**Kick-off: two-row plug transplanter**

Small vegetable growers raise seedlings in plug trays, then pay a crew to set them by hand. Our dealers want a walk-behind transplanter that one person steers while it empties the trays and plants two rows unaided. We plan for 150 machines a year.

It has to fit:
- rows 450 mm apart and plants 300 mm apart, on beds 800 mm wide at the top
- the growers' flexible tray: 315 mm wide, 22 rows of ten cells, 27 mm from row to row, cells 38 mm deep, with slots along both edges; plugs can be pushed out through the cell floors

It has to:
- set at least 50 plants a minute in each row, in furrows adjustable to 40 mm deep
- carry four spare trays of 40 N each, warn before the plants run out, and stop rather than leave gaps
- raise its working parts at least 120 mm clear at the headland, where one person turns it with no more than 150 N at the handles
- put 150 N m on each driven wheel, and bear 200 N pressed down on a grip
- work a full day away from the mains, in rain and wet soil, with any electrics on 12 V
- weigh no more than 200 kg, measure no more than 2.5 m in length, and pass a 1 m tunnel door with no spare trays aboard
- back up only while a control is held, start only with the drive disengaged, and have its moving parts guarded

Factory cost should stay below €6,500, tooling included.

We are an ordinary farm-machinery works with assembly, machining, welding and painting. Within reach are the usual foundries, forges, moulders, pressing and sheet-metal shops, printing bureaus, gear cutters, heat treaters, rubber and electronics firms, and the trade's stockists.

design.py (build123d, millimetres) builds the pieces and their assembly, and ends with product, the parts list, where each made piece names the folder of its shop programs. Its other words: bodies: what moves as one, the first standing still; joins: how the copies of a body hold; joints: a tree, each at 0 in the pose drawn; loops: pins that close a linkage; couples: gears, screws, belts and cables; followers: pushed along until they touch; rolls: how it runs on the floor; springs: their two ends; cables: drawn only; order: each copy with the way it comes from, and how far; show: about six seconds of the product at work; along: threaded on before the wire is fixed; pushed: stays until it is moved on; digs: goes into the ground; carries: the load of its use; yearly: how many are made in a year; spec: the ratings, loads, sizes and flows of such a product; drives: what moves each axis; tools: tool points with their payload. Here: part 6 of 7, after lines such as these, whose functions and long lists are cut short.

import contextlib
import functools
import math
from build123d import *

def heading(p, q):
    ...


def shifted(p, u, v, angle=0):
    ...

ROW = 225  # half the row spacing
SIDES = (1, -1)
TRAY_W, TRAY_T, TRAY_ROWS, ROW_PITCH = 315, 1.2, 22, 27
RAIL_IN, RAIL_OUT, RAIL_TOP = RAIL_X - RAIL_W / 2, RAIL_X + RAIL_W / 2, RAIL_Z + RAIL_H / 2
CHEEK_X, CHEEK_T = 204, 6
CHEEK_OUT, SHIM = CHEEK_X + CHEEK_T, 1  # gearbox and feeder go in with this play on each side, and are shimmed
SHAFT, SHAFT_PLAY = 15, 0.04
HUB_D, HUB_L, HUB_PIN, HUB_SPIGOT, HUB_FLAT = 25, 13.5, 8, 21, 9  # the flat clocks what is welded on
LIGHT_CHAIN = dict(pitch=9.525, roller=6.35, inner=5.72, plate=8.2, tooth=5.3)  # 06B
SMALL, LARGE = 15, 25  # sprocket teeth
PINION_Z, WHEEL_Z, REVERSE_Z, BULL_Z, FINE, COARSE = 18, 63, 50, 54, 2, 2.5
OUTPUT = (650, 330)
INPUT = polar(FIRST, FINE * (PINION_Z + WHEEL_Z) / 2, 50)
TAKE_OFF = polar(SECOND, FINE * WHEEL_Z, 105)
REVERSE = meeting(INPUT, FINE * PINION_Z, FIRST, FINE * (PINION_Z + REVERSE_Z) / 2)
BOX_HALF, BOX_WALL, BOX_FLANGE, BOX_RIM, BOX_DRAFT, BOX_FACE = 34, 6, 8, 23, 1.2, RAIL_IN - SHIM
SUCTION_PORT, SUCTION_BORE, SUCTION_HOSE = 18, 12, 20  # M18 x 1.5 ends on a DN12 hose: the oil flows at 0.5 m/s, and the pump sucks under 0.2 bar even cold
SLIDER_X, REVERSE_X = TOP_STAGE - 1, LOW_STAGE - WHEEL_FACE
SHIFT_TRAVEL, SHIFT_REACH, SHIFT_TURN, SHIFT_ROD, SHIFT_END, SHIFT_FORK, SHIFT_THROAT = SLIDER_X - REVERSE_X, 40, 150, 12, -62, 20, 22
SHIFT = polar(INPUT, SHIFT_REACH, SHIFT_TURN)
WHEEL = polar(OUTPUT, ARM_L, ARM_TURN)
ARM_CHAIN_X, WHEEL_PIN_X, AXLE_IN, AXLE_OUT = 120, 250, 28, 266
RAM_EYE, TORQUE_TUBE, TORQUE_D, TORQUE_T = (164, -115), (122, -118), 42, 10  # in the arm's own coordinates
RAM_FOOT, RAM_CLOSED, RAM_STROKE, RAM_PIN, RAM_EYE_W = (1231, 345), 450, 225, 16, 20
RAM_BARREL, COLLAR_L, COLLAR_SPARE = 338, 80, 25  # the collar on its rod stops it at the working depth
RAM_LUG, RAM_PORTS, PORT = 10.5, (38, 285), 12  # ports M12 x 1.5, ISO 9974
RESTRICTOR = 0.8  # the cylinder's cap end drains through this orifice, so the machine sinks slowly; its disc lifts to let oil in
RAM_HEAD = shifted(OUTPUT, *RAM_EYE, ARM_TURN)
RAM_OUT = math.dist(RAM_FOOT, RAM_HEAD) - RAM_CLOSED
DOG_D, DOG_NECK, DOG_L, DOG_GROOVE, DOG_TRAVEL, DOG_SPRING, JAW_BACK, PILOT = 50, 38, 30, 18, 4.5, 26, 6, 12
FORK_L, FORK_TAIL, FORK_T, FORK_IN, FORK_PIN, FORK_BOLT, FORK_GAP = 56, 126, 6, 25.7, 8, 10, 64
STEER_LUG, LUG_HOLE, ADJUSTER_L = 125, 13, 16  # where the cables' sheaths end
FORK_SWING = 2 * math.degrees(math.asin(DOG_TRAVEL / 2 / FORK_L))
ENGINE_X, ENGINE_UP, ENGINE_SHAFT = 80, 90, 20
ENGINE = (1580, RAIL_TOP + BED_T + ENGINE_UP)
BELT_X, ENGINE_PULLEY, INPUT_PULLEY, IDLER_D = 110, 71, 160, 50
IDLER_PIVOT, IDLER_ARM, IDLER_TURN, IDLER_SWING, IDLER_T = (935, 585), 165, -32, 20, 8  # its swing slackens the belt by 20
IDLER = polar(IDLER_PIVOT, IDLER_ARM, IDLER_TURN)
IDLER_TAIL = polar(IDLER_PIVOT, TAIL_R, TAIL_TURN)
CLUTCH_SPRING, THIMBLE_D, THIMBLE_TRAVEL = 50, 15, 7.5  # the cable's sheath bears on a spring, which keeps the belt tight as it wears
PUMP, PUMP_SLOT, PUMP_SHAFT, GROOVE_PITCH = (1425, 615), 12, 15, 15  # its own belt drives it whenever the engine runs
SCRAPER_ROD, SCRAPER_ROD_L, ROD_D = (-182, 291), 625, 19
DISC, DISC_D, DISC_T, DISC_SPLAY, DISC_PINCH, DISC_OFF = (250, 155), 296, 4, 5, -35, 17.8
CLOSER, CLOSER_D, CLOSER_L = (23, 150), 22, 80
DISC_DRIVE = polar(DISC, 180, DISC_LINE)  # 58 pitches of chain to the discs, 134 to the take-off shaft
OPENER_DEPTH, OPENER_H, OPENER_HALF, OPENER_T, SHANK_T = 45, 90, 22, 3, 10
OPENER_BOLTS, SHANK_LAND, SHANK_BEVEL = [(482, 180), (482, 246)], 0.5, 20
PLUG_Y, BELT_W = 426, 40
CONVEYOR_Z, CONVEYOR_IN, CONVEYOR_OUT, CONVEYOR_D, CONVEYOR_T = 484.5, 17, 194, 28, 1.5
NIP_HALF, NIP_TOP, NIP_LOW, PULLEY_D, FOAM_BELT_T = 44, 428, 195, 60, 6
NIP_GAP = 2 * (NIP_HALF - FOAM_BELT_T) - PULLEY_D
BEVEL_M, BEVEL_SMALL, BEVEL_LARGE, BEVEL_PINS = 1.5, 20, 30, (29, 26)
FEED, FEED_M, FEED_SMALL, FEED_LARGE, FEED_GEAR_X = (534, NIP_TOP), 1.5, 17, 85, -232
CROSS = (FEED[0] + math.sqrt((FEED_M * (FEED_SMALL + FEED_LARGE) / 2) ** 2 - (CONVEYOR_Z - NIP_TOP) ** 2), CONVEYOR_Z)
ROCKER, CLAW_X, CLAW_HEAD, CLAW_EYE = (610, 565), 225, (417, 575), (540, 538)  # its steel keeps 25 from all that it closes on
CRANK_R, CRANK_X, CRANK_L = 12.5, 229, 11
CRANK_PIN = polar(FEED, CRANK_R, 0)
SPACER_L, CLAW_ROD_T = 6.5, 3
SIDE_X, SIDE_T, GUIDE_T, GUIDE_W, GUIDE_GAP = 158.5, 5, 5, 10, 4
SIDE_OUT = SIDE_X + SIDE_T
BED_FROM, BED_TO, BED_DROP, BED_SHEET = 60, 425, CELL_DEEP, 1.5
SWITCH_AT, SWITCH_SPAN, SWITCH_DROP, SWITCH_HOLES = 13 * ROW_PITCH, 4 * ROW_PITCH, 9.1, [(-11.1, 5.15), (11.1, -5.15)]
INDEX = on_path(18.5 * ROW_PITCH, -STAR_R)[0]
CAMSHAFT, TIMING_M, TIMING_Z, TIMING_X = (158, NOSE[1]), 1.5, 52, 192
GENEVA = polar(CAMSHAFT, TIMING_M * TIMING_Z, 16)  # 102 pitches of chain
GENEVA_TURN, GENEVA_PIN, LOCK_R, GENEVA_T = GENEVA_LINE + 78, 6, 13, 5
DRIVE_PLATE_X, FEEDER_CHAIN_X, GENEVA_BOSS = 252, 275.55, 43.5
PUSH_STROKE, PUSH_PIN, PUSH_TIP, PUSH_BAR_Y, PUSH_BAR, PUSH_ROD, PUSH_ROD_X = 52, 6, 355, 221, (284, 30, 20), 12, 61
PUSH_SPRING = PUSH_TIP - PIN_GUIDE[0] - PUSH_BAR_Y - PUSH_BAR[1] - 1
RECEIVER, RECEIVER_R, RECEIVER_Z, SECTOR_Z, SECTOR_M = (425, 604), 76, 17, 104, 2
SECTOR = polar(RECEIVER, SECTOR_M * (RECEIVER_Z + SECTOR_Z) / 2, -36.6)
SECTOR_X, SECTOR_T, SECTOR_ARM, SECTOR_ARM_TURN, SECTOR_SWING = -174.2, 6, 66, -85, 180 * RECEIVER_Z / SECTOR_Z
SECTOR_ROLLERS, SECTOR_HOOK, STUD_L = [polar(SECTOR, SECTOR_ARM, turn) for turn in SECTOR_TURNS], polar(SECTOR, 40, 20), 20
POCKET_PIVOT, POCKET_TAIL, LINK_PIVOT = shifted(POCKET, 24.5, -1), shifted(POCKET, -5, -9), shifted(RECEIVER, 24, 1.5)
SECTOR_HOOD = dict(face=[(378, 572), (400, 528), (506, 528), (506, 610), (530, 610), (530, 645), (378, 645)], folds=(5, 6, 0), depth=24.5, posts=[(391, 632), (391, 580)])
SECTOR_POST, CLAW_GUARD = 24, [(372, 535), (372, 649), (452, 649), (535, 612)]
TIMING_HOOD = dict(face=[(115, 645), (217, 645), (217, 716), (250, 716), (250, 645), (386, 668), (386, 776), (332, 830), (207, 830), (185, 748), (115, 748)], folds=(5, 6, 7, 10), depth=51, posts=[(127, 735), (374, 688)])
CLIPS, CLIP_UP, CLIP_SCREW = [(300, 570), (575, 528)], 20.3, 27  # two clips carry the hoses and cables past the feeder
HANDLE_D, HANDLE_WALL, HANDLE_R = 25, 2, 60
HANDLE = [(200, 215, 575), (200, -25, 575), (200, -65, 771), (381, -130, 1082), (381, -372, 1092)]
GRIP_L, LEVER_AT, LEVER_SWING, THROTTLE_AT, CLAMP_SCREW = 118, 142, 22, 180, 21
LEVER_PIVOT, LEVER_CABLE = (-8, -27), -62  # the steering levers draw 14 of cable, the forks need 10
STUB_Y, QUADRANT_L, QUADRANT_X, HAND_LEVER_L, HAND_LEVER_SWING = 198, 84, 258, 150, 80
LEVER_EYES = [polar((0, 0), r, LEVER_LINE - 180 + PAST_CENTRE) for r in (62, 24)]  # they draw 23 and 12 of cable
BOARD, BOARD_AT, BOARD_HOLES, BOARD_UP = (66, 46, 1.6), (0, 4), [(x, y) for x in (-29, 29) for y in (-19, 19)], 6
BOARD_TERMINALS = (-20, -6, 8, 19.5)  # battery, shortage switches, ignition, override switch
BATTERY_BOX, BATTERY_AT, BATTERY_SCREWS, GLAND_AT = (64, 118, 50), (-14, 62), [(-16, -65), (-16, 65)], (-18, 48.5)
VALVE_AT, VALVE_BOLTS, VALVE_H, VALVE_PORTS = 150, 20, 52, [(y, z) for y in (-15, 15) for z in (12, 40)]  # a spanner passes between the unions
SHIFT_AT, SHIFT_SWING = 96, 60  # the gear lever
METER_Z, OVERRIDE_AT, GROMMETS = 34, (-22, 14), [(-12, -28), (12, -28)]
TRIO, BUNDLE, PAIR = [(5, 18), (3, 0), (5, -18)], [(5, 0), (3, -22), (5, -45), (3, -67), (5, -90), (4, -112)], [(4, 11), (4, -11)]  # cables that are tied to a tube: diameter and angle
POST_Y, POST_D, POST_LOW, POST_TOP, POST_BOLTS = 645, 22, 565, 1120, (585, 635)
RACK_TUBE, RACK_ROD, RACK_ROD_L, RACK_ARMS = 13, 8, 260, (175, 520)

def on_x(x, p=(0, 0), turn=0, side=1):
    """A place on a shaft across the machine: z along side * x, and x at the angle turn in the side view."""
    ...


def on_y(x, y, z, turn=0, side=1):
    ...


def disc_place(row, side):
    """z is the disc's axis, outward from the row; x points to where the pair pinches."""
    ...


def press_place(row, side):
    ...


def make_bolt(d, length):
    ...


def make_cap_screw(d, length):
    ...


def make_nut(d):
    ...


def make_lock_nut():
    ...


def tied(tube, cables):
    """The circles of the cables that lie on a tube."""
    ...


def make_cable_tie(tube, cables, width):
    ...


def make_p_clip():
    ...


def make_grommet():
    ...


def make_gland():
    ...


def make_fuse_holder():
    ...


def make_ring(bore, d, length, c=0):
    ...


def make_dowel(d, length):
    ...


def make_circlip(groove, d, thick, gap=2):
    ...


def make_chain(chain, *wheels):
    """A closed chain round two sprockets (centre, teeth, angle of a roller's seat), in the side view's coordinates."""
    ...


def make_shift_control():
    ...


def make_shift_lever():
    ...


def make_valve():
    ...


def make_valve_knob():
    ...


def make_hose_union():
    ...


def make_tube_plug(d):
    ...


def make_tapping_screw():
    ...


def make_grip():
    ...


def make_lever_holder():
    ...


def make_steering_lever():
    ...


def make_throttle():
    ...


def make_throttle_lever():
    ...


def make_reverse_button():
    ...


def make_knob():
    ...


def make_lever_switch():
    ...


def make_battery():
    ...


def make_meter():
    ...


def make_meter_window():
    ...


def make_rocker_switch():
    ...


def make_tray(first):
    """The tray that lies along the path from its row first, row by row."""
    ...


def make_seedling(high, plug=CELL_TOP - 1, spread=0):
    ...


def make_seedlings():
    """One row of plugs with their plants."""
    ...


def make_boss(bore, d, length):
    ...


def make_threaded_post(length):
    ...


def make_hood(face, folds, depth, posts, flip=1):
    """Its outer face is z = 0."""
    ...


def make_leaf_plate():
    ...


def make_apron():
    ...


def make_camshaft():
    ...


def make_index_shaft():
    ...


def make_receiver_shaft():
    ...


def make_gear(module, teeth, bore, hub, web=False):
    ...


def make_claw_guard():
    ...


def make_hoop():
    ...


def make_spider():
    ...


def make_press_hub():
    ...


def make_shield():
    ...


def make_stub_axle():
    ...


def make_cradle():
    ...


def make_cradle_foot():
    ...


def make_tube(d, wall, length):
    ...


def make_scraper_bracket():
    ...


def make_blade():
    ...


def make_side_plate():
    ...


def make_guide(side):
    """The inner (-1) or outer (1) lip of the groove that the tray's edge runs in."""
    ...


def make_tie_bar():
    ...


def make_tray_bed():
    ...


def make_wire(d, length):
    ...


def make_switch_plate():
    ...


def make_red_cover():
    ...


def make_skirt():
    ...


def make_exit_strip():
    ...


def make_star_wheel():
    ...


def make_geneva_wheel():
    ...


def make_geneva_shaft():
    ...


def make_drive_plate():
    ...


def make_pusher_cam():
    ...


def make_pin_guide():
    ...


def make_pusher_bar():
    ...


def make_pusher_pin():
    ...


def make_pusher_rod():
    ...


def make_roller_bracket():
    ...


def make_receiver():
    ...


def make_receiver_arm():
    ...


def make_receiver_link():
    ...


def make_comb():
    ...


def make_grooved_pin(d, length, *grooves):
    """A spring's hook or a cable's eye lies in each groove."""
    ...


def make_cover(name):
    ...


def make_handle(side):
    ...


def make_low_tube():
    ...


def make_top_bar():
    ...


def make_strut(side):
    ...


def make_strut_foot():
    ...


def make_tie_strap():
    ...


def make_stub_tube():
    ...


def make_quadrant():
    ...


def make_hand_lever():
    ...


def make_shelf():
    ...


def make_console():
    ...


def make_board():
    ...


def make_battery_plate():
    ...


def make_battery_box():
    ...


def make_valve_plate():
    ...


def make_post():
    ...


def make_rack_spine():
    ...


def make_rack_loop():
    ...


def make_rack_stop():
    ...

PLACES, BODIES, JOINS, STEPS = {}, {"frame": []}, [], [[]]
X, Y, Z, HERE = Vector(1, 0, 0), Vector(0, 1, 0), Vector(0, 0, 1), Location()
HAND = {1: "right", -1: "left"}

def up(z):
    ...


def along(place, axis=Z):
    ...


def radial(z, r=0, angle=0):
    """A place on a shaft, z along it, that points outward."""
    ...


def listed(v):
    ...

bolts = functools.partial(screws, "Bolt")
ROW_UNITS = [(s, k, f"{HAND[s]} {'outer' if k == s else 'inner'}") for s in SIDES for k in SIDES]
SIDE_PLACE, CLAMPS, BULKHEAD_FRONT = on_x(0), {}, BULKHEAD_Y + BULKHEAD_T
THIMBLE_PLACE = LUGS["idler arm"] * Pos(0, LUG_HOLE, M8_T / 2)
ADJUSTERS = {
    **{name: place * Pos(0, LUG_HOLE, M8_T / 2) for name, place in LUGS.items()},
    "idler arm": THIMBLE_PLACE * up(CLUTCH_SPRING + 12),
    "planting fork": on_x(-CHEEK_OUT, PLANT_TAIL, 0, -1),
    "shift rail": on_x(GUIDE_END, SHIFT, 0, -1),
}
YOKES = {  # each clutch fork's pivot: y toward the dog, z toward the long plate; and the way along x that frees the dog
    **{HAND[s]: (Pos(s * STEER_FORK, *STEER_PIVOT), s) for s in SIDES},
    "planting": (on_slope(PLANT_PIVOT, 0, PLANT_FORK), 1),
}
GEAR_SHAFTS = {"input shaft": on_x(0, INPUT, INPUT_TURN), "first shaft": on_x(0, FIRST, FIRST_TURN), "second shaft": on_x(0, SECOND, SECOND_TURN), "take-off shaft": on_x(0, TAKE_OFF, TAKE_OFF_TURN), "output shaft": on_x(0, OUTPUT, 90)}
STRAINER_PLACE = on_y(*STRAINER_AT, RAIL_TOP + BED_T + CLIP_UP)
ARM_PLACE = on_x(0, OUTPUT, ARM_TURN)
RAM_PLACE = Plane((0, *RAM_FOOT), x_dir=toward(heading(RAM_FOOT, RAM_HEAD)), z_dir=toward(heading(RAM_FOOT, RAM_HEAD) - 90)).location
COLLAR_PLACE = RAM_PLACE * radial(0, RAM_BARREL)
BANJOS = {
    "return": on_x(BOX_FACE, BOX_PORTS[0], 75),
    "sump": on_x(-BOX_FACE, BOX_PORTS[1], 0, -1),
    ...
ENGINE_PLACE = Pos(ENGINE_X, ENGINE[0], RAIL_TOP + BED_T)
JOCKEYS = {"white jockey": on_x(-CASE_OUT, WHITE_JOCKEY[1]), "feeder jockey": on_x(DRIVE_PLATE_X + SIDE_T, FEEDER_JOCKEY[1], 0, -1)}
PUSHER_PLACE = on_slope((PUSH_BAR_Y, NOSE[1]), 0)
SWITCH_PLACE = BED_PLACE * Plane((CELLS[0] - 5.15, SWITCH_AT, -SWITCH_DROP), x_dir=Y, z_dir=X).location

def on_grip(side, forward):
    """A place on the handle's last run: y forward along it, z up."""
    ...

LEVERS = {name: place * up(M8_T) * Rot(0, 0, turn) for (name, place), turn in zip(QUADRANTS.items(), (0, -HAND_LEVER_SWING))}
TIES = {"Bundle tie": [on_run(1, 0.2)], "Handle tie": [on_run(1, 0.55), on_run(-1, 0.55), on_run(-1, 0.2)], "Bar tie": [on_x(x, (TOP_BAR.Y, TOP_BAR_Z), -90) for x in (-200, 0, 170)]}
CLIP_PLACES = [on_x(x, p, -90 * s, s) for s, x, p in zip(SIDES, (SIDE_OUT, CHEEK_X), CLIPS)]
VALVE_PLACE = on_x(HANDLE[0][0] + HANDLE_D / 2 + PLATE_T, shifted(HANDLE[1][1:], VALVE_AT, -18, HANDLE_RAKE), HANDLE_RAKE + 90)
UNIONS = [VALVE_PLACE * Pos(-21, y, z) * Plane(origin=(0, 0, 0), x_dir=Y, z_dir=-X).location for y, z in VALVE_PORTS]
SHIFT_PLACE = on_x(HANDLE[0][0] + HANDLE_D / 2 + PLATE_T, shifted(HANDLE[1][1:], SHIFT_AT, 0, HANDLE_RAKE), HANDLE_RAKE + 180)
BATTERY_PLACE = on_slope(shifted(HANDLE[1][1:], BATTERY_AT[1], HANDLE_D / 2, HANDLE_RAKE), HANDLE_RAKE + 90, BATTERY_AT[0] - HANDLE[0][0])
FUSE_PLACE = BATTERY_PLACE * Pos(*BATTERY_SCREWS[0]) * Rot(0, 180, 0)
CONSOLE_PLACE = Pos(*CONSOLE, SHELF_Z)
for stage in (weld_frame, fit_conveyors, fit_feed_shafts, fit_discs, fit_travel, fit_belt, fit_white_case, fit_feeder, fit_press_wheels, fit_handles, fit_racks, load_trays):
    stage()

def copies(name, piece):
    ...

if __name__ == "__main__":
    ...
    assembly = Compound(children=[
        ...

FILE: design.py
        *copies("Short chain", make_chain(LIGHT_CHAIN, (TAKE_OFF, SMALL, 0), (FEED, SMALL, 0))),  # Short chain
        *copies("White cover", make_cover("White cover")),  # White cover
        *copies("Leaf plate", make_leaf_plate()),  # Leaf plate
        *copies("Apron", make_apron()),  # Apron
        *copies("Bolt M5x10", make_bolt(5, 10)),  # Bolt M5x10
        *copies("Side plate", make_side_plate()),  # Side plate
        *copies("Inner guide", make_guide(-1)),  # Inner guide
        *copies("Outer guide", make_guide(1)),  # Outer guide
        *copies("Handle post", make_threaded_post(HANDLE[0][0] - HANDLE_D / 2 - SIDE_OUT)),  # Handle post
        *copies("Short post", make_threaded_post(CHEEK_X - SHIM - SIDE_OUT)),  # Short post
        *copies("Guard post", make_threaded_post(SECTOR_POST)),  # Guard post
        *copies("Cap screw M6x20", make_cap_screw(6, 20)),  # Cap screw M6x20
        *copies("Tie bar", make_tie_bar()),  # Tie bar
        *copies("Pin guide", make_pin_guide()),  # Pin guide
        *copies("Pusher rod", make_pusher_rod()),  # Pusher rod
        *copies("Pusher spring", make_ring(14.2, 17, PUSH_SPRING)),  # Pusher spring
        *copies("Pusher bar", make_pusher_bar()),  # Pusher bar
        *copies("Pusher pin", make_pusher_pin()),  # Pusher pin
        *copies("Roller bracket", make_roller_bracket()),  # Roller bracket
        *copies("E-clip 8", make_circlip(8, 16, 1, 6.5)),  # E-clip 8
        *copies("Long post", make_threaded_post(DRIVE_PLATE_X - SIDE_OUT)),  # Long post
        *copies("Pusher cam", make_pusher_cam()),  # Pusher cam
        *copies("Camshaft", make_camshaft()),  # Camshaft
        *copies("Timing gear", make_gear(TIMING_M, TIMING_Z, SHAFT, 30)),  # Timing gear
        *copies("Star wheel", make_star_wheel()),  # Star wheel
        *copies("Index shaft", make_index_shaft()),  # Index shaft
        *copies("Geneva wheel", make_geneva_wheel()),  # Geneva wheel
        *copies("Comb", make_comb()),  # Comb
        *copies("Bolt M5x16", make_bolt(5, 16)),  # Bolt M5x16
        *copies("Receiver", make_receiver()),  # Receiver
        *copies("Receiver arm", make_receiver_arm()),  # Receiver arm
        *copies("Receiver link", make_receiver_link()),  # Receiver link
        *copies("Receiver gear", make_gear(SECTOR_M, RECEIVER_Z, SHAFT, 24)),  # Receiver gear
        *copies("Sector hood", make_hood(**SECTOR_HOOD, flip=-1)),  # Sector hood
        *copies("Receiver shaft", make_receiver_shaft()),  # Receiver shaft
        *copies("Shim 15", make_ring(SHAFT, 21, 1)),  # Shim 15
        *copies("Tray bed", make_tray_bed()),  # Tray bed
        *copies("Bed rib", make_wire(4, BED_TO - BED_FROM)),  # Bed rib
        *copies("Switch plate", make_switch_plate()),  # Switch plate
        *copies("Shortage switch", make_lever_switch()),  # Shortage switch
        *copies("Cap screw M3x14", make_cap_screw(3, 14)),  # Cap screw M3x14
        *copies("Exit strip", make_exit_strip()),  # Exit strip
        *copies("Drive plate", make_drive_plate()),  # Drive plate
        *copies("Claw guard", make_claw_guard()),  # Claw guard
        *copies("Geneva boss", make_boss(17, HUB_D, GENEVA_BOSS)),  # Geneva boss
        *copies("Geneva shaft", make_geneva_shaft()),  # Geneva shaft
        *copies("Geneva gear", make_gear(TIMING_M, TIMING_Z, SHAFT, 30, True)),  # Geneva gear
        *copies("Feeder chain", make_chain(LIGHT_CHAIN, (CROSS, SMALL, 0), (GENEVA, SMALL, GENEVA_TURN))),  # Feeder chain
        *copies("Feeder chain cover", make_cover("Feeder chain cover")),  # Feeder chain cover
        *copies("Timing hood", make_hood(**TIMING_HOOD)),  # Timing hood
        *copies("P-clip", make_p_clip()),  # P-clip
        *copies("Red cover", make_red_cover()),  # Red cover
        *copies("Skirt", make_skirt()),  # Skirt
        *copies("Nut M5", make_nut(5)),  # Nut M5
        *copies("Scraper rod", make_tube(ROD_D, 2, SCRAPER_ROD_L)),  # Scraper rod
        *copies("Cradle", make_cradle()),  # Cradle
        *copies("Cradle foot", make_cradle_foot()),  # Cradle foot
        *copies("Scraper bracket", make_scraper_bracket()),  # Scraper bracket
        *copies("Stub axle", make_stub_axle()),  # Stub axle
        *copies("Scraper blade", make_blade()),  # Scraper blade
        *copies("Spider", make_spider()),  # Spider
        *copies("Hoop", make_hoop()),  # Hoop
        *copies("Press hub", make_press_hub()),  # Press hub
        *copies("Bearing 6202 inner ring", make_ring(15, 21.4, 11)),  # Bearing 6202 inner ring
        *copies("Bearing 6202 outer ring", make_ring(21.5, 35, 11, 0.3)),  # Bearing 6202 outer ring
        *copies("Shield", make_shield()),  # Shield
        *copies("Bolt M4x8", make_bolt(4, 8)),  # Bolt M4x8
        *copies("Tube plug 19", make_tube_plug(ROD_D)),  # Tube plug 19
        *copies("Bolt M8x35", make_bolt(8, 35)),  # Bolt M8x35
        *copies("Low tube", make_low_tube()),  # Low tube
        *copies("Top bar", make_top_bar()),  # Top bar
        *copies("Right handle", make_handle(1)),  # Right handle
        *copies("Left handle", make_handle(-1)),  # Left handle
        *copies("Right strut", make_strut(1)),  # Right strut
        *copies("Left strut", make_strut(-1)),  # Left strut
        *copies("Strut foot", make_strut_foot()),  # Strut foot
        *copies("Tie strap", make_tie_strap()),  # Tie strap
        *copies("Bolt M5x30", make_bolt(5, 30)),  # Bolt M5x30
        *copies("Stub tube", make_stub_tube()),  # Stub tube
        *copies("Quadrant", make_quadrant()),  # Quadrant
        *copies("Shelf", make_shelf()),  # Shelf
        *copies("Valve plate", make_valve_plate()),  # Valve plate
        *copies("Battery plate", make_battery_plate()),  # Battery plate
        *copies("Bolt M8x40", make_bolt(8, 40)),  # Bolt M8x40
        *copies("Throttle", make_throttle()),  # Throttle
        *copies("Throttle lever", make_throttle_lever()),  # Throttle lever
        *copies("Reverse button", make_reverse_button()),  # Reverse button
        *copies("Cap screw M5x16", make_cap_screw(5, 16)),  # Cap screw M5x16
        *copies("Lever holder", make_lever_holder()),  # Lever holder
        *copies("Steering lever", make_steering_lever()),  # Steering lever
        *copies("Grip", make_grip()),  # Grip
        *copies("Dowel 8x16", make_dowel(8, 16)),  # Dowel 8x16
        *copies("Hand lever", make_hand_lever()),  # Hand lever
        *copies("Eye pin", make_grooved_pin(8, 18, LUG_HOLE)),  # Eye pin
        *copies("Wave washer M8", make_ring(8.4, 16, 0.5)),  # Wave washer M8
        *copies("Lock nut M8", make_lock_nut()),  # Lock nut M8
        *copies("Knob", make_knob()),  # Knob
        *copies("Lift valve", make_valve()),  # Lift valve
        *copies("Lift valve knob", make_valve_knob()),  # Lift valve knob
        *copies("Gear control", make_shift_control()),  # Gear control
        *copies("Gear lever", make_shift_lever()),  # Gear lever
        *copies("Hose union", make_hose_union()),  # Hose union
        *copies("Cable gland", make_gland()),  # Cable gland
        *copies("Battery", make_battery()),  # Battery
        *copies("Battery box", make_battery_box()),  # Battery box
        *copies("Fuse holder", make_fuse_holder()),  # Fuse holder
        *copies("Grommet", make_grommet()),  # Grommet
        *copies("Standoff M3x8", make_ring(3, 4.2, 8)),  # Standoff M3x8
        *copies("Alarm board", make_board()),  # Alarm board
        *copies("Cap screw M3x6", make_cap_screw(3, 6)),  # Cap screw M3x6
        *copies("Rocker switch", make_rocker_switch()),  # Rocker switch
        *copies("Console", make_console()),  # Console
        *copies("Hour meter", make_meter()),  # Hour meter
        *copies("Hour meter window", make_meter_window()),  # Hour meter window
        *copies("Tapping screw", make_tapping_screw()),  # Tapping screw
        *copies("Bundle tie", make_cable_tie(HANDLE_D, BUNDLE, 4.8)),  # Bundle tie
        *copies("Handle tie", make_cable_tie(HANDLE_D, TRIO, 3.6)),  # Handle tie
        *copies("Bar tie", make_cable_tie(ROD_D, PAIR, 2.5)),  # Bar tie
        *copies("Rack post", make_post()),  # Rack post
        *copies("Tube plug 22", make_tube_plug(POST_D)),  # Tube plug 22
        *copies("Rack spine", make_rack_spine()),  # Rack spine
        *copies("Rack rod", make_wire(RACK_ROD, RACK_ROD_L)),  # Rack rod
        *copies("Rack loop", make_rack_loop()),  # Rack loop
        *copies("Rack stop", make_rack_stop()),  # Rack stop
        *copies("Tray", make_tray(0)),  # Tray
        *copies("Spent tray", make_tray(TRAY_ROWS)),  # Spent tray
        *copies("Seedlings", make_seedlings()),  # Seedlings
        *copies("Seedling", make_seedling(84, NIP_GAP + 0.4, 50)),  # Seedling
    ])


# ---------------------------------------------------------------- the product
GREY, DARK, PALE, WHITE, RED, BLACK = "#98a3ab paint", "#4a5056 paint", "#c9ccd0 paint", "#f0f0ee paint", "#a82a3a paint", "#1e2022 paint"
MILD, STRONG, HARD, SHEET, ZINC = "mild steel S235", "structural steel S355", "wear steel 450 HB", "steel DC01", "zinc steel"
PITCHES = {5: 0.8, 6: 1, 8: 1.25}


def made(material, finish, names):
    return {name: {"folder": name.lower().replace(" ", "_").replace("-", "_"), "material": material, "finish": finish} for name in names.split(", ")}


def bought(what, material, finish, grams, *threads, **more):
    return {"bought": what, "material": material, "finish": finish, "grams": grams, **({"threads": list(threads)} if threads else {}), **more}


def thread(male, d, pitch, start, end):
    return {"male": male, "d": d, "pitch": pitch, "from": list(start), "to": list(end)}


def port(start, end, d=PORT):
    return thread(False, d, 1.5, start, end)


def sized(kind):
    """The sizes in which a kind of standard part is used."""
    return [(name, name.split()[-1]) for name in PLACES if name.rpartition(" ")[0] == kind]


def numbers(size):
    return [int(n) for n in size.lstrip("M").split("x")]


def shoulder_screw_entry(d, length):
    tail = thread(True, d - 2, PITCHES[d - 2], (0, 0, -1.8 - d / 10), (0, 0, -d - 3))
    return bought(f"shoulder screw {d} x {length}, M{d - 2}, ISO 7379, 12.9", "steel", "blackened steel", round(d * d * (length + 21) / 160), tail)


def flange_bolt_entry(d, length):
    shaft = thread(True, d, PITCHES[d], (0, 0, -2 * PITCHES[d]), (0, 0, -length))
    return bought(f"hex flange bolt M{d} x {length}, class 8.8, zinc plated, DIN 6921", "steel", ZINC, round(d * d * (length + 4.2 * d) / 200, 1), shaft)


def nut_entry(d):
    return bought(f"serrated flange nut M{d}, class 8, zinc plated, DIN 6923", "steel", ZINC, round(d ** 3 / 62, 1), thread(False, d, PITCHES[d], (0, 0, 0), (0, 0, d)))


def bush_entry(bore, d, length):
    flange = {12: 20, 15: 23, 30: 42, 40: 53}[bore]
    grams = round((d * d - bore * bore) * length / 162 + (flange * flange - d * d) * (d - bore) / 324, 1)
    return bought(f"flanged composite bush {bore} x {d} x {length}, flange {flange}", "mild steel strip with sintered bronze and PTFE lining", "tin-plated steel", grams)


def chain(size, pitches):
    return bought(f"roller chain {size}-1, simplex, {pitches} pitches", "steel", "dark steel", round(pitches * {"06B": 3.9, "08B": 8.8}[size]))


ENGINE_NAME = "four-stroke petrol motor 98 cc, 2 kW, recoil starter, 2 to 1 reduction, shaft 20"
WHEEL_NAME, RAM_NAME = "drive wheel 4.00-10 with lugged tyre, bore 25", "hydraulic cylinder 32/20 x 225, eye ends for 16 mm pins, self-locking threaded depth stop collar with friction brake, 180 bar"
PUMP_NAME, VALVE_NAME = "belt-driven hydraulic gear pump 2 cc, keyed shaft 15, with relief valve 70 bar", "rotary hydraulic valve 4/3, tandem centre, with detents, ports M12 x 1.5"
UNIT_NAME, IDLER_NAME = "oval flanged bearing unit KFL002", "flat idler pulley 50 x 14 with sealed ball bearing"
LEVER_NAME, THROTTLE_NAME, METER_NAME = "tiller clutch lever for 25 mm tube", "friction throttle control for 25 mm tube", "self-powered panel hour meter for petrol engines, cut-out 70 x 40"
SHIFT_NAME = "push-pull cable control lever with three detents, stroke 37"
GRUB = thread(False, 4, 0.7, (12, 0, 15.7), (7, 0, 15.7))
NIPPLE = thread(True, PORT, 1.5, (0, 0, 0), (0, 0, -9))

# Ball bearings are sealed (2RS) outside the gearbox. Screws without a serrated nut get threadlocker, and the gearbox's joint gets sealant
PIECES = {
    **made(MILD, GREY, "Beam, Rail, Bulkhead, Outrigger, Cheek, Hanger, Spindle boss, Opener lug, Cable lug, Stay, Stay plate, Shaft guard, Case bracket, Fork strap"),
    **made(MILD, GREY, "Liner 25, Liner 30, Liner 40, Rail strap, Fork base, Fork lug, Cheek post, Hood post, Guard post, Keeper tab"),
    **made(STRONG, GREY, "Arm plate, Engine bed, Quadrant"),
    **made(SHEET, GREY, "Right belt hood, Left belt hood, Feed hood, Crank hood, Timing hood, Sector hood, Claw guard"),
    **made(MILD, GREY, "Side plate, Inner guide, Outer guide, Short post, Handle post, Long post, Drive plate, Geneva boss, Disc carrier, Carrier foot, Disc boss"),
    **made(MILD, GREY, "Arm boss, Axle housing, Axle flange, Take-up lug, Torque tube, Ram lug, Torque flange, Ram foot, Bumper, Front weight"),
    **made(MILD, GREY, "Low tube, Top bar, Strut foot, Tie strap, Stub tube, Shelf, Valve plate, Battery plate"),
    **made(MILD, DARK, "Right handle, Left handle, Right strut, Left strut"),
    **made(MILD, PALE, "Scraper rod, Cradle foot, Scraper bracket, Stub axle, Spider, Hoop, Press hub"),
    **made(STRONG, PALE, "Cradle"),
    **made(MILD, WHITE, "White plate, Rack post, Rack spine, Rack rod, Rack loop, Rack stop"),
    **made(MILD, "#a39e98 paint", "Bed rib, Switch plate"),
    **made(SHEET, "#a39e98 paint", "Tray bed"),
    **made(SHEET, "#b9c4cb paint", "Leaf plate, Apron"),
    **made(SHEET, RED, "Red cover"),
    **made(SHEET, DARK, "Exit strip"),
    **made("aluminium 5052-H32", BLACK, "Disc backing"),
    **made(STRONG, BLACK, "Opener wing"),
    **made(HARD, BLACK, "Opener shank"),
    **made(MILD, ZINC, "Hub, Claw, Claw rod, Pivot sleeve, Follower boss, Spacer, Star wheel, Roller bracket, Spring seat, Belt plate, Idler arm, Spring post, Brake shoe, Eye pin"),
    **made(MILD, ZINC, "Fork sleeve, Thimble, Thimble lug, Receiver arm, Receiver link, Shift guide"),
    **made(STRONG, ZINC, "Sector, Fork, Fork jaw, Hand lever"),
    **made(STRONG, "blackened steel", "Shift rail, Shift fork"),
    **made(HARD, "blackened steel", "Geneva wheel, Lifting cam, Stripping cam, Pusher cam"),
    **made("steel C45", ZINC, "Feed shaft, Conveyor shaft, Rocker shaft, Take-off extension, Disc countershaft, Camshaft, Index shaft, Receiver shaft, Hexagon shaft, Geneva shaft"),
    **made("steel C45", ZINC, "Inner spindle, Outer spindle, Conveyor roller, Disc hub, Crank, Nose, Wheel axle, Reverse pin"),
    **made("steel C45", "blackened steel", "Belt gear, Conveyor gear, Receiver gear, Feed pinion, Feed gear, Timing gear, Geneva gear, Spacer sleeve, Axle spacer, Dog, Jaw hub, Clutch sprocket, Disc driver"),
    **made("case-hardening steel 16MnCr5", "blackened steel", "Input shaft, First shaft, Second shaft, Take-off shaft, Output shaft, Gear 63, Take-off gear, Bull gear, Reverse gear, Reverse idler, Sliding pinion"),
    **made("stainless steel 304", "stainless steel", "Comb, Pusher pin, Pusher rod, Pusher spring, Roller stud 26, Roller stud 50, Roller stud 80"),
    **made("stainless steel 304", "#55585c paint", "Scraper blade"),
    **made("spring steel", "blackened steel", "Dog spring, Clutch spring, Sector spring, Brake spring"),
    **made("aluminium 6061-T6", "black aluminium", "Belt pulley, Pusher bar, Pin guide"),
    **made("aluminium 6061-T6", "aluminium", "Tie bar"),
    **made("aluminium A356", GREY, "Right gearbox half, Left gearbox half"),
    **made("acetal (POM)", "#202224 plastic", "Belt idler, Conveyor idler, Closing roller, Jockey roller"),
    **made("PP", "#202224 plastic", "Shield"),
    **made("ASA", "#f0f0ee plastic", "White cover"),
    **made("ASA", "#7c1a24 plastic", "Red chain cover"),
    **made("ASA", "#202224 plastic", "Feeder chain cover, Arm cover, Left arm cover, Belt guard"),
    **made("PA12", "#202224 plastic", "Receiver, Dog guard"),
    **made("PA12", "#c4cad2 plastic", "Console"),
    **made("PA12", "#b4c6d8 plastic", "Battery box"),
    **made("rubber EPDM", "black rubber", "Planting disc, Claw finger, Plug keeper, Axle seal"),
    **made("rubber EPDM", "#55585c rubber", "Skirt"),
    **made("foam", "black rubber", "Foam rim, Foam boot, Foam seal"),
    **made("FR4", "green", "Alarm board"),
    **{name: {"bought": f"{standard} {size}"} for kind, standard in (("Bolt", "ISO4017"), ("Cap screw", "ISO4762"), ("Set screw", "ISO4026"), ("Lock nut", "ISO7040"), ("Washer", "ISO7089"), ("Wave washer", "DIN137"), ("Dowel", "ISO2338"), ("E-clip", "DIN6799"), ("Standoff", "STANDOFF")) for name, size in sized(kind)},
    **{f"Bearing {size} {ring} ring": {"bought": f"BEARING {size}"} for size in (6005, 6202) for ring in ("inner", "outer")},
    **{f"Bearing 6305 {ring} ring": bought("BEARING 6305", "steel", "steel", grams) for ring, grams in (("inner", 75), ("outer", 155))},
    **{name: entry(*numbers(size)) for kind, entry in (("Shoulder screw", shoulder_screw_entry), ("Flange bolt", flange_bolt_entry), ("Nut", nut_entry), ("Bush", bush_entry)) for name, size in sized(kind)},
    **{name: bought("slotted spring pin ISO 8752 {} x {}, heavy duty".format(*numbers(size)), "spring steel", "blackened steel", round(numbers(size)[1] / 16, 1)) for name, size in sized("Spring pin")},
    **{name: bought("parallel key DIN6885 A {} x {} x {}, steel C45".format(*numbers(size)), "steel C45", "steel", round(math.prod(numbers(size)) / 137, 1)) for name, size in sized("Key")},
    **{name: bought(f"shaft circlip DIN 471 {size}", "spring steel", "blackened steel", round(int(size) ** 2 / 300, 1)) for name, size in sized("Circlip")},
    **{name: bought(f"ribbed end plug for a tube {size} x 2", "LDPE", "black plastic", 2) for name, size in sized("Tube plug")},
    **{f"{name} tie": bought(f"cable tie {size}", "PA6", "black plastic", 1, flexible=True) for name, size in (("Bundle", "4.8 x 200, nylon, 220 N"), ("Handle", "3.6 x 140, nylon, 180 N"), ("Bar", "2.5 x 100, nylon, 80 N"))},
    "Tapping screw": {"bought": "TAPPING 2.9x9.5"},
    "Shear rivet": {"bought": "RIVET 4x30", "material": "aluminium", "finish": "aluminium"},
    "Cable gland": {"bought": "GLAND M12"},
    "Grommet": bought("rubber grommet for a 16 mm hole, 16 x 12, 2 mm panel", "rubber", "black rubber", 1.4),
    "P-clip": bought("rubber-lined steel hose clip for a 35 bundle, with a long foot for M6", "steel", ZINC, 23),
    "Fuse holder": bought("sealed in-line blade fuse holder with mounting tab and 3 A fuse", "PVC", "black plastic", 18),
    "Cable adjuster": bought("hollow cable adjuster M8 with lock nut", "steel", ZINC, 10, thread(True, 8, 1.25, (0, 0, 0), (0, 0, -10))),
    "Shim ring": bought("shim ring 25 x 35 x 1, steel, DIN 988", "steel", "steel", 3.7),
    "Shim 8": bought("shim ring 8 x 14 x 1, steel, DIN 988", "steel", "steel", 0.8),  # or thinner ones, as the gap is
    "Shim 15": bought("shim ring 15 x 21 x 1, steel, DIN 988", "steel", "steel", 1.3),
    "Plain bush": bought("plain composite bush 25 x 28 x 30", "mild steel strip with sintered bronze and PTFE lining", "tin-plated steel", 28),
    "Needle bearing": bought("drawn cup needle bearing HK2520, 25 x 32 x 20, sealed and greased", "steel", "steel", 33),
    "Freewheel": bought("drawn cup one-way roller clutch with needle bearings HFL2530, 25 x 32 x 30, 65 N m", "steel", "steel", 44),
    "Flange unit housing": bought(f"{UNIT_NAME}, shaft 15", "zinc", "grey zinc", 55),
    "Flange unit ring": bought(f"{UNIT_NAME}, shaft 15", "steel", "steel", 45, GRUB),
    "Hexagon unit housing": bought(f"{UNIT_NAME}, hexagon 14", "zinc", "grey zinc", 55),
    "Hexagon unit ring": bought(f"{UNIT_NAME}, hexagon 14", "steel", "steel", 45, GRUB),
    "Shaft seal": bought("rotary shaft seal 25 x 40 x 7, type A, nbr", "rubber NBR", "black rubber", 11.8),
    "Cam follower": bought("stud cam follower KR19, sealed", "steel", "steel", 29, thread(True, 8, 1.25, (0, 0, -10), (0, 0, -STUD_L))),
    "Bevel pinion": bought("straight bevel gear module 1.5, 20 teeth, bore 12", "steel C45", "blackened steel", 42),
    "Bevel wheel": bought("straight bevel gear module 1.5, 30 teeth, bore 15", "steel C45", "blackened steel", 70),
    "Sprocket 15": bought("sprocket 06B-1, 15 teeth, bore 15", "steel C45", "blackened steel", 115),
    "Sprocket 25": bought("sprocket 06B-1, 25 teeth, bore 15", "steel C45", "blackened steel", 235),
    "Sprocket 25 hexagon": bought("sprocket 06B-1, 25 teeth, hexagon bore 14", "steel C45", "blackened steel", 235),
    "Wheel sprocket": bought("sprocket 08B-1, 25 teeth, bore 25, keyway 8", "steel C45", "blackened steel", 630),
    "Disc chain": chain("06B", 58),
    "Long chain": chain("06B", 134),
    "Short chain": chain("06B", 52),
    "Feeder chain": chain("06B", 102),
    "Wheel chain": chain("08B", 68),
    "V-belt": bought("wrapped clutch V-belt for a back idler, section A, 1820 long", "rubber", "black rubber", 197),
    "Pump belt": bought("wrapped V-belt, section A, 600 long", "rubber", "black rubber", 65),
    "Input pulley": bought("V-belt pulley SPA 160, one groove, bore 25, keyway 8", "aluminium", "aluminium", 600, thread(False, 6, 1, (0, 23, 15.5), (0, 12.5, 15.5))),
    "Engine pulley": bought("V-belt pulley SPA 71, two grooves, bore 20, keyway 5", "aluminium", "aluminium", 280, thread(False, 6, 1, (0, 26, GROOVE_PITCH), (0, 10, GROOVE_PITCH))),
    "Pump pulley": bought("V-belt pulley SPA 71, one groove, bore 15, keyway 5", "aluminium", "aluminium", 210, thread(False, 6, 1, (0, 23, 15.5), (0, 7.5, 15.5))),
    "Idler hub": bought(IDLER_NAME, "steel", "steel", 35),
    "Idler wheel": bought(IDLER_NAME, "PA6", "black plastic", 35),
    "Vertical belt": bought("endless flat belt 40 x 655 with a 5 mm foam face", "rubber", "black rubber", 80),
    "Conveyor belt": bought("endless flat belt 40 x 1.5 x 442", "rubber", "black rubber", 32),
    "Engine": bought(ENGINE_NAME, "aluminium", "aluminium", 10600),
    "Engine covers": bought(ENGINE_NAME, "steel", RED, 1700),
    "Fuel tank": bought(ENGINE_NAME, "steel", WHITE, 1000),
    "Engine shaft": bought(ENGINE_NAME, "steel", "steel", 200),
    "Rim": bought(WHEEL_NAME, "steel", WHITE, 3400),
    "Tyre": bought(WHEEL_NAME, "rubber", "black rubber", 4200),
    "Cylinder barrel": bought(RAM_NAME, "steel", BLACK, 1960, *[port((x, 0, 31), (x, 0, 19)) for x in RAM_PORTS]),
    "Cylinder rod": bought(RAM_NAME, "steel", "chrome", 1430),
    "Depth collar": bought(RAM_NAME, "steel", ZINC, 320),
    "Clevis pin": bought("clevis pin 16 x 38 with circlip groove", "steel C45", ZINC, 75),
    "Pump": bought(PUMP_NAME, "aluminium", "aluminium", 1000, *[port((s * 24, 20, 52), (s * 12, 20, 52), d) for s, d in zip(SIDES, (PORT, SUCTION_PORT))]),
    "Pump rotor": bought(PUMP_NAME, "steel", "steel", 150),
    "Strainer": bought("in-line suction strainer, 125 micron, 10 l/min, with ends for DN12 hose", "aluminium", "aluminium", 140),

    "Lift valve": bought(VALVE_NAME, "steel", BLACK, 780, *[port((-21, y, z), (-10, y, z)) for y, z in VALVE_PORTS], *[thread(False, 6, 1, (0, s * VALVE_BOLTS, 0), (0, s * VALVE_BOLTS, 16)) for s in SIDES]),
    "Lift valve knob": bought(VALVE_NAME, "PA6", "black plastic", 60),
    "Drain plug": bought("magnetic screw plug DIN908 M12x1.5, steel, hexagon socket 6, with sealing ring", "steel", ZINC, 13, NIPPLE),
    "Breather": bought("breather filler plug M12 x 1.5 with sealing ring", "steel", ZINC, 24, NIPPLE),
    "Banjo": bought("banjo hose end with its bolt M12 x 1.5", "steel", ZINC, 50, NIPPLE),
    "Restrictor banjo": bought(f"banjo hose end with a one-way restrictor bolt M12 x 1.5, orifice {RESTRICTOR}", "steel", ZINC, 50, NIPPLE),
    "Suction banjo": bought("banjo hose end for DN12 hose with its bolt M18 x 1.5, bore 12", "steel", ZINC, 150, thread(True, SUCTION_PORT, 1.5, (0, 0, 0), (0, 0, -11))),
    "Hose union": bought("straight hose end M12 x 1.5", "steel", ZINC, 30, NIPPLE),
    "Grip": bought("tiller grip for 25 mm tube", "rubber", "#3c4046 rubber", 70),
    "Knob": bought("push-on lever knob for 10 x 5 flat bar", "TPE", "#2c3038 plastic", 22),
    "Lever holder": bought(LEVER_NAME, "aluminium", BLACK, 75, thread(False, 5, 0.8, (-0.75, 0, CLAMP_SCREW), (-8, 0, CLAMP_SCREW))),
    "Steering lever": bought(LEVER_NAME, "aluminium", "#3c4046 paint", 90),
    "Throttle": bought(THROTTLE_NAME, "PA6", "black plastic", 45, thread(False, 5, 0.8, (-0.75, 0, -CLAMP_SCREW), (-8, 0, -CLAMP_SCREW))),
    "Throttle lever": bought(THROTTLE_NAME, "PA6", "black plastic", 15),
    **{f"{name} switch": bought("sealed lever microswitch V3, long lever 50 mm, changeover, 5 A", "PBT-GF30", "black plastic", 7) for name in ("Shortage", "Clutch")},
    "Start interlock": bought("potted start interlock module for magneto ignition, with mounting tab", "PA6", "black plastic", 45),
    "Forward switch": bought("oil-tight gearbox plunger switch M12 x 1.5, break contact, with sealing ring", "brass", "brass", 35, thread(True, PORT, 1.5, (0, 0, 0), (0, 0, -12))),
    "Reverse button": bought("sealed handlebar push-button, momentary, break contact, with clamp for 25 mm tube", "PA6", "black plastic", 40, thread(False, 5, 0.8, (-0.75, 0, CLAMP_SCREW), (-8, 0, CLAMP_SCREW))),
    "Gear control": bought(SHIFT_NAME, "aluminium", BLACK, 110, *[thread(False, 6, 1, (0, s * VALVE_BOLTS, 0), (0, s * VALVE_BOLTS, 14)) for s in SIDES]),
    "Gear lever": bought(SHIFT_NAME, "PA6", "black plastic", 30),
    "Rocker switch": bought("snap-in rocker switch 21 x 15, 6 A 250 V", "PA6", "#2c6e74 plastic", 5),
    "Hour meter": bought(METER_NAME, "ABS", "#f4f4f4 plastic", 60),
    "Hour meter window": bought(METER_NAME, "PC", "#50565c plastic", 2),
    "Battery": bought("sealed lead-acid battery 12 V 1.3 Ah", "ABS", "black plastic", 560),
    "Tray": bought("flexible plug tray, 220 cells", "PP", "#23262e plastic", 400, prop=True, flexible=True),
    "Spent tray": bought("flexible plug tray, 220 cells, nearly empty", "PP", "#23262e plastic", 400, prop=True, flexible=True),
    "Seedling": bought("plug seedling", "foam", "#86bd84 plastic", 15, prop=True),
    "Seedlings": bought("row of ten plug seedlings", "foam", "#86bd84 plastic", 150, prop=True),
}


def hinge(name, place, axis=None, on="frame", **more):
    return {"name": name, "type": "hinge", "on": on, "moves": name, "at": listed(place.position), "axis": listed(along(place) if axis is None else axis), **more}


def slide(name, place, axis, on, travel, **more):
    return {**hinge(name, place, axis, on, **more), "type": "slide", "range": travel}


def first(name, body):
    """The first copy of this piece that moves with this body."""
    return next(label for label in BODIES[body] if label.rpartition("-")[0] == name)


def couple(follows, piece, drive, driver, ratio=None, **how):
    return {"follows": follows, "drive": drive, "between": [first(piece, follows), first(driver, drive)], **({"ratio": ratio} if ratio else {}), **how}


def arm_turn(out):
    """How far the wheel arms have swung when the cylinder's rod is so far out."""
    a, b = math.hypot(*RAM_EYE), math.dist(OUTPUT, RAM_FOOT)
    return heading(OUTPUT, RAM_FOOT) - math.degrees(math.acos((a * a + b * b - (RAM_CLOSED + out) ** 2) / (2 * a * b))) - heading(OUTPUT, RAM_HEAD)


FORKS = [("right", 1, "output shaft"), ("left", -1, "output shaft"), ("planting", 1, "take-off shaft")]
COLLAR_BACK = {"depth collar": RAM_OUT}  # the rod goes right in only with its collar screwed back
JOINTS = [
    hinge("wheel arms", ARM_PLACE, range=[arm_turn(RAM_STROKE), arm_turn(0)], after=COLLAR_BACK),
    hinge("cylinder", on_x(0, RAM_FOOT)),
    slide("cylinder rod", RAM_PLACE, along(RAM_PLACE, X), "cylinder", [-RAM_OUT, RAM_STROKE - RAM_OUT], after=COLLAR_BACK),
    slide("depth collar", COLLAR_PLACE, None, "cylinder rod", [-COLLAR_SPARE, RAM_OUT + 11], after={"cylinder rod": COLLAR_SPARE}, holds_by=["Depth collar-1", "Cylinder rod-1"]),
    *[hinge(f"{HAND[s]} wheel", on_x(s * ROW, WHEEL), on="wheel arms") for s in SIDES],
    *[hinge(f"{HAND[s]} clutch sprocket", on_x(s * ARM_CHAIN_X, OUTPUT)) for s in SIDES],
    *[hinge(name, place) for name, place in GEAR_SHAFTS.items()],
    hinge("reverse idler", on_x(REVERSE_X, REVERSE)),
    slide("sliding pinion", on_x(SLIDER_X, INPUT), -X, "input shaft", [0, SHIFT_TRAVEL]),
    slide("shift rail", on_x(-BOX_HALF, SHIFT), -X, "frame", [0, SHIFT_TRAVEL]),
    hinge("engine shaft", on_x(ENGINE_X, ENGINE)),
    hinge("pump shaft", on_x(RAIL_OUT, PUMP)),
    slide("thimble", THIMBLE_PLACE, None, "frame", [0, THIMBLE_TRAVEL]),
    hinge("idler arm", on_x(RAIL_OUT, IDLER_PIVOT), range=[0, IDLER_SWING]),
    hinge("idler wheel", on_x(BELT_X, IDLER), on="idler arm"),
    *[slide(f"{name} dog", PLACES["Dog"][(k + 1) % 3], s * X, shaft, [0, DOG_TRAVEL]) for k, (name, s, shaft) in enumerate(FORKS)],
    *[hinge(f"{name} fork", place, -s * along(place), range=[0, FORK_SWING]) for name, (place, s) in YOKES.items()],
    *[hinge(name, place) for name, place in JOCKEYS.items()],
    *[hinge(name, on_x(0, p)) for name, p in (("take-off extension", TAKE_OFF), ("disc countershaft", DISC_DRIVE), ("hexagon shaft", DISC), ("feed shaft", FEED), ("conveyor shaft", CROSS), ("camshaft", CAMSHAFT), ("index shaft", INDEX))],
    hinge("Geneva shaft", on_x(DRIVE_PLATE_X, GENEVA)),
    hinge("claws", on_x(0, ROCKER)),
    hinge("claw rod", on_x(CRANK_X + CRANK_L, CRANK_PIN), on="feed shaft"),
    hinge("sector", on_x(SECTOR_X, SECTOR), range=[0, SECTOR_SWING]),
    hinge("receiver", on_x(0, RECEIVER), range=[-180, 0]),
    hinge("pockets", on_x(0, POCKET_PIVOT), on="receiver"),
    hinge("receiver link", on_x(SIDE_X - SPACER_L, LINK_PIVOT)),
    slide("pusher", PUSHER_PLACE, Y, "frame", [0, PUSH_STROKE]),
    *[hinge(f"{HAND[s]} conveyor{part}", on_y(s * x, PLUG_Y, CONVEYOR_Z)) for s in SIDES for part, x in (("", CONVEYOR_IN), (" idler", CONVEYOR_OUT))],
    *[hinge(f"{name} {part}", on_y(s * ROW + k * x, PLUG_Y, z)) for s, k, name in ROW_UNITS for part, x, z in (("pulley", NIP_HALF, NIP_TOP), ("idler", NIP_HALF, NIP_LOW), ("closing roller", *CLOSER))],
    *[hinge(f"{name} {part}", place(s * ROW, k), k * along(place(s * ROW, k))) for s, k, name in ROW_UNITS for part, place in (("disc", disc_place), ("press wheel", press_place))],
    *[hinge(f"{HAND[s]} lever", on_grip(s, LEVER_AT) * Pos(0, *LEVER_PIVOT), -X, range=[0, LEVER_SWING]) for s in SIDES],
    # What holds these two at a stop is the sprung cable's pull past dead centre; the wave washers only steady them
    hinge("main lever", LEVERS["main lever"], -X, range=[0, HAND_LEVER_SWING], holds_by=["Wave washer M8-1", "Hand lever-1"]),
    hinge("planting lever", LEVERS["planting lever"], range=[0, HAND_LEVER_SWING], holds_by=["Wave washer M8-2", "Hand lever-2"]),
    *[slide(f"{HAND[s]} opener", Pos(s * ROW, *OPENER_BOLTS[0]), -Z, "frame", [0, OPENER_DEPTH], holds_by=[CLAMPS[s], f"Opener shank-{k}"]) for k, s in enumerate(SIDES, 1)],
    hinge("throttle", on_grip(1, THROTTLE_AT), range=[0, 60], holds_by=["Throttle lever-1", "Throttle-1"]),
    hinge("gear lever", SHIFT_PLACE, range=[0, SHIFT_SWING], holds_by=["Gear lever-1", "Gear control-1"]),  # forward, neutral, reverse
    hinge("lift knob", VALVE_PLACE, range=[-45, 45], holds_by=["Lift valve knob-1", "Lift valve-1"]),
]

# The wheels set the pace: one turn of them is five plants in each row, and one row of the tray.
# Another pair of sprockets on the short chain, with 30 teeth in all, changes the spacing of 300.
COUPLES = [
    *[{"follows": f"{HAND[s]} clutch sprocket", "drive": "output shaft", "ratio": 1, "between": [f"Clutch sprocket-{k}", first("Dog", f"{HAND[s]} dog")]} for k, s in enumerate(SIDES, 1)],
    *[couple(f"{HAND[s]} wheel", "Wheel sprocket", f"{HAND[s]} clutch sprocket", "Clutch sprocket", SMALL / LARGE, belt=f"Wheel chain-{k}") for k, s in enumerate(SIDES, 1)],
    couple("second shaft", "Second shaft", "output shaft", "Bull gear", -BULL_Z / PINION_Z),
    couple("first shaft", "First shaft", "second shaft", "Gear 63", -WHEEL_Z / PINION_Z),
    {"follows": "input shaft", "drive": "first shaft", "ratio": -WHEEL_Z / PINION_Z, "between": ["Sliding pinion-1", first("Gear 63", "first shaft")]},
    couple("reverse idler", "Reverse idler", "first shaft", "Reverse gear", -REVERSE_Z / PINION_Z),
    couple("engine shaft", "Engine pulley", "input shaft", "Input pulley", belt="V-belt-1"),
    couple("pump shaft", "Pump pulley", "engine shaft", "Engine pulley", belt="Pump belt-1"),
    couple("idler wheel", "Idler wheel", "input shaft", "Input pulley", belt="V-belt-1", crossed=True),
    couple("take-off shaft", "Take-off gear", "second shaft", "Gear 63", -1),  # forward only: in reverse the freewheel slips
    {"follows": "take-off extension", "drive": "take-off shaft", "ratio": 1, "between": ["Jaw hub-1", first("Dog", "planting dog")]},
    couple("disc countershaft", "Sprocket 25", "take-off extension", "Sprocket 15", SMALL / LARGE, belt="Long chain-1"),
    {**couple("feed shaft", "Sprocket 15", "take-off extension", "Sprocket 15", 1, belt="Short chain-1"), "between": ["Sprocket 15-4", "Sprocket 15-3"]},
    couple("hexagon shaft", "Sprocket 25 hexagon", "disc countershaft", "Sprocket 15", SMALL / LARGE, belt="Disc chain-1"),
    *[{"follows": f"{name} disc", "drive": "hexagon shaft", "ratio": 1, "between": [f"Disc hub-{k}", f"Disc driver-{k}"]} for k, (_, _, name) in enumerate(ROW_UNITS, 1)],
    *[{**couple(f"{HAND[s]} inner pulley", "Bevel pinion", "feed shaft", "Bevel wheel", -s * BEVEL_LARGE / BEVEL_SMALL), "between": [f"Bevel pinion-{k}", f"Bevel wheel-{k}"]} for k, s in enumerate(SIDES, 1)],
    *[couple(f"{HAND[s]} outer pulley", "Belt gear", f"{HAND[s]} inner pulley", "Belt gear", -1) for s in SIDES],
    *[couple(f"{name} idler", "Belt idler", f"{name} pulley", "Belt pulley", belt=f"Vertical belt-{k}") for k, (_, _, name) in enumerate(ROW_UNITS, 1)],
    couple("conveyor shaft", "Feed gear", "feed shaft", "Feed pinion", -FEED_SMALL / FEED_LARGE),
    couple("right conveyor", "Bevel pinion", "conveyor shaft", "Bevel wheel", BEVEL_LARGE / BEVEL_SMALL),
    couple("left conveyor", "Conveyor gear", "right conveyor", "Conveyor gear", -1),
    *[couple(f"{HAND[s]} conveyor idler", "Conveyor idler", f"{HAND[s]} conveyor", "Conveyor roller", belt=f"Conveyor belt-{k}") for k, s in enumerate(SIDES, 1)],
    couple("Geneva shaft", "Sprocket 15", "conveyor shaft", "Sprocket 15", 1, belt="Feeder chain-1"),
    couple("camshaft", "Timing gear", "Geneva shaft", "Geneva gear", -1),
    couple("receiver", "Receiver gear", "sector", "Sector", -SECTOR_Z / RECEIVER_Z),
    *[{"follows": f"{name} fork", "drive": f"{name} lever", "ratio": FORK_SWING / (HAND_LEVER_SWING if name == "planting" else LEVER_SWING), "cable": True} for name, _, _ in FORKS],
    *[couple(f"{name} dog", "Dog", f"{name} fork", "Dowel 8x12", DOG_TRAVEL / FORK_SWING) for name, _, _ in FORKS],
    *[{"follows": name, "drive": "main lever", "ratio": travel / HAND_LEVER_SWING, "cable": True} for name, travel in (("idler arm", IDLER_SWING), ("thimble", THIMBLE_TRAVEL))],
    {"follows": "shift rail", "drive": "gear lever", "ratio": SHIFT_TRAVEL / SHIFT_SWING, "cable": True},
    couple("sliding pinion", "Sliding pinion", "shift rail", "Shift fork", 1),
]


def cable(d, finish, *points):
    """Through places on the frame, or (body, place); through a Location it runs along that one's z."""
    stations = [p if isinstance(p, tuple) and isinstance(p[0], str) else ("frame", p) for p in points]
    spots = [p.position if isinstance(p, Location) else Vector(p) for _, p in stations]
    legs, through = [(b - a).normalized() for a, b in zip(spots, spots[1:])], []
    for k, (body, p) in enumerate(stations):
        way = sum(legs[max(k - 1, 0):k + 1], Vector())
        if isinstance(p, Location):
            way = along(p) * along(p).dot(way)
        through.append([body, listed(spots[k]), listed(way.normalized())])
    return {"d": d, "finish": finish, "through": through}


def spot(place, x=0, y=0, z=0):
    return (place * Pos(x, y, z)).position


def into_lug(name, body="frame"):
    return [(body, ADJUSTERS[name] * up(z)) for z in (ADJUSTER_L + 1, -10)]


def in_tie(name, copy_number, k):
    tube, cables = {"Bundle tie": (HANDLE_D, BUNDLE), "Handle tie": (HANDLE_D, TRIO), "Bar tie": (ROD_D, PAIR)}[name]
    return TIES[name][copy_number] * Pos(*tied(tube, cables)[k][:2])


def in_clips(x, z):
    """Forward along the feeder's right side, each hose and cable at its own place in the two clips."""
    first, second = [on_y(spot(place, z=CLIP_UP).X + x, place.position.Y, place.position.Z + z) for place in CLIP_PLACES]
    return Pos(0, -22, 0) * first, Pos(0, 10, 0) * first, Pos(0, -10, 0) * second, Pos(0, 10, 0) * second


def steering_cable(s):
    lever, fork, name = on_grip(s, LEVER_AT), PLACES["Fork"][s < 0], f"{HAND[s]} fork"
    ties = (in_tie("Handle tie", 0, 0), in_tie("Bundle tie", 0, 0)) if s > 0 else (in_tie("Handle tie", 1, 0), in_tie("Handle tie", 2, 0))
    way = [(186, -80, 775), (178, -50, 715), (175, -12, 636), (172, 50, 545), (170, 190, 500), (152, 222, 466), (128, 220, 420), (112, 230, 390), (104, 275, 372), (86, 390, 350), (72, 440, 352), (84, 463, 362)]
    return cable(5, RUBBER, (f"{HAND[s]} lever", spot(lever, 0, 6, LEVER_CABLE)), lever * on_y(0, 30, LEVER_CABLE), (s * 358, -158, 1015), *ties, *[(s * x, y, z) for x, y, z in way], *into_lug(name), (name, spot(fork, -7 * s, -FORK_TAIL, FORK_T / 2)))


def lever_cable(k):
    name = list(LEVERS)[k]
    eye, lug = spot(LEVERS[name], *LEVER_EYES[k], LUG_HOLE), ADJUSTERS[name].position
    return (name, eye + (lug - eye).normalized() * 2.5), *into_lug(name)[::-1]


def down_handle(k):
    """From the last tie down the inside of the right handle."""
    offset = 7 * (k - 3)
    return in_tie("Bundle tie", 0, k), (186, -56 + offset, 792), (176 + offset / 2, 10, 722 + offset), (180, 100, 622 + offset), (180, 200, 598 + offset)


def hose(k, *way):
    x, z, outer = 11 * (k % 2 - 0.5), 11 * (0.5 - k // 2), spot(UNIONS[k]).X
    return cable(10, RUBBER, UNIONS[k] * up(24), (outer, 100 + 2 * z, 706), (226 + (outer - 222) * 0.7, 140 + 1.5 * z, 600), (212 + x, 216, 548 + z), *in_clips(x, z), *way)


def tail(name, body="frame"):
    return body, BANJOS[name] * (radial(13, 42) if name in ("sump", "suction") else radial(7, 28))


def terminal(k, *way):
    """Ends on the board's terminal block k, counted from the left."""
    x = BOARD_TERMINALS[k]
    return *way, CONSOLE_PLACE * on_y(x, BOARD_AT[1] - BOARD[1] / 2 + 1, 10.5)


def through_shelf(k):
    x, y = GROMMETS[k // 2]
    return [CONSOLE_PLACE * Pos(x + 4.6 * (k % 2 - 0.5), y, z) for z in (-8, 0)]


RUBBER = "black rubber"
# Oil stands in the gearbox up to the output shaft, 62 over the suction port, and goes by strainer, pump and valve to the cylinder or straight back.
# One rail: 12 V from the battery, fused at 3 A beside it and at 1 A on the board; 0.1 A flows while the alarm sounds, and none else.
# Behind the override switch, the first shortage switch feeds the buzzer and the second the relay's coil.
# The relay's contact, or the stop switch beside it, earths the magneto and so stops the engine, which drives everything.
# The start interlock, fed by the magneto, earths it unless the clutch switch is closed at the pull of the cord: the engine starts only with the clutch out.
# Reverse is hold-to-run: the clutch switch's other contact, the forward switch and the reverse button lie in series from the magneto to earth.
# With the clutch in and forward gear not in, letting go of the button so stops the engine, and its compression stops the machine.
# The shortage switches' lead is led out at the side, clear of the empty trays' way.
# The hour meter counts the magneto's pulses. The leads of the shortage switches and the clutch switch have three cores, the others two.
CABLES = [
    *[steering_cable(s) for s in SIDES],
    cable(5, RUBBER, *lever_cable(0), (270, -53, 882), (236, -69, 864), *down_handle(4), *in_clips(-13.5, 0), (146, 640, 534), (90, 715, 540), (74, 770, 541), *into_lug("idler arm", "thimble"), ("thimble", THIMBLE_PLACE * up(-20)), ("idler arm", (RAIL_OUT - LUG_HOLE, IDLER_TAIL[0] - 3.5, IDLER_TAIL[1]))),
    cable(5, RUBBER, *lever_cable(1), (-282, 215, 470), (-284, 330, 530), (-284, 480, 610), (-282, 660, 665), (-262, 718, 672), *into_lug("planting fork"), ("planting fork", spot(PLACES["Fork"][2], -7, -FORK_TAIL, FORK_T / 2))),
    cable(5, RUBBER, ("gear lever", spot(SHIFT_PLACE, -12, 6, 14)), SHIFT_PLACE * on_y(-12, 27, 9), (216, 30, 680), (198, 90, 644), (192, 200, 606), *in_clips(7, 12.5), (172, 640, 560), (104, 750, 630), (30, 785, 644), (-120, 800, 592), (-172, 812, 545), (-162, *shifted(SHIFT, 0, 8)), *into_lug("shift rail"), ("shift rail", (SHIFT_END, *SHIFT))),
    cable(5, RUBBER, spot(on_grip(1, THROTTLE_AT), -12, 19, 20), (340, -160, 1085), (330, -140, 1020), in_tie("Handle tie", 0, 2), (261, -104, 885), *down_handle(2), *in_clips(0, 13.5), (166, 650, 556), (66, 770, 596), (20, 950, 606), (0, 1300, 600), spot(ENGINE_PLACE, -79, -110, 175), spot(ENGINE_PLACE, -60, -60, 175), spot(ENGINE_PLACE, -60, -25, 175)),
    hose(2, (150, 660, 520), (84, 730, 524), (68, 764, 501), tail("return")),
    hose(0, (146, 660, 548), (60, 760, 614), (40, 900, 626), (34, 1300, 644), tail("pressure")),
    hose(3, (164, 668, 528), (72, 750, 562), (36, 880, 562), (16, 950, 500), (4, 1020, 400), (0, 1022, 335), tail("lower", "cylinder")),
    hose(1, (166, 676, 544), (72, 765, 574), (34, 900, 574), (18, 975, 500), (14, 1060, 425), (6, 1101, 364), tail("raise", "cylinder")),
    cable(SUCTION_HOSE, RUBBER, tail("sump"), (-66, 750, 282), (-52, 850, 318), (-36, 950, 385), STRAINER_PLACE * up(-62)),
    cable(SUCTION_HOSE, RUBBER, STRAINER_PLACE * up(62), (-19, 1257, 453), (26, 1347, 562), tail("suction")),
    cable(4, RUBBER, BATTERY_PLACE * Pos(*GLAND_AT, 12), BATTERY_PLACE * Pos(*GLAND_AT, -24), spot(BATTERY_PLACE, -18, 28, -40), spot(FUSE_PLACE, 0, 70, 20), spot(FUSE_PLACE, 0, 44, 18)),
    cable(4, RUBBER, *terminal(0, spot(FUSE_PLACE, 0, 44, 7), spot(FUSE_PLACE, 0, 66, 8), spot(BATTERY_PLACE, -34, 40, -14), (-226, -80, 775), in_tie("Handle tie", 2, 2), in_tie("Handle tie", 1, 2), (-306, -128, 972), (-270, -120, 990), *[in_tie("Bar tie", k, 1) for k in range(3)], (236, -134, 992), *through_shelf(0))),
    cable(3, "#c8c8c4 rubber", *terminal(1, spot(SWITCH_PLACE, -10, -8, 5), (20, 152, 826), (34, 134, 830), (60, 126, 834), (140, 112, 861), (158, 110, 862), (170, 100, 864), (156, 90, 862), (110, 90, 850), (30, 92, 822), (8, 92, 780), (40, 88, 762), (140, 80, 762), (174, 60, 766), (178, -20, 772), (180, -66, 790), in_tie("Bundle tie", 0, 1), (248, -124, 915), *through_shelf(1))),
    cable(3, RUBBER, *[spot(SWITCH_PLACE, u, v, 5) for u, v in ((3, -8), (22, -17), (SWITCH_SPAN - 30, -17), (SWITCH_SPAN - 10, -8))]),
    cable(3, RUBBER, *terminal(2, spot(ENGINE_PLACE, -70, -40, 130), spot(ENGINE_PLACE, -70, -75, 130), (-8, 1400, 575), (4, 1200, 592), (10, 950, 602), (58, 770, 602), (158, 648, 562), *in_clips(-5.5, 14.5)[::-1], *down_handle(3)[::-1], (244, -98, 905), (268, -126, 975), *through_shelf(2))),
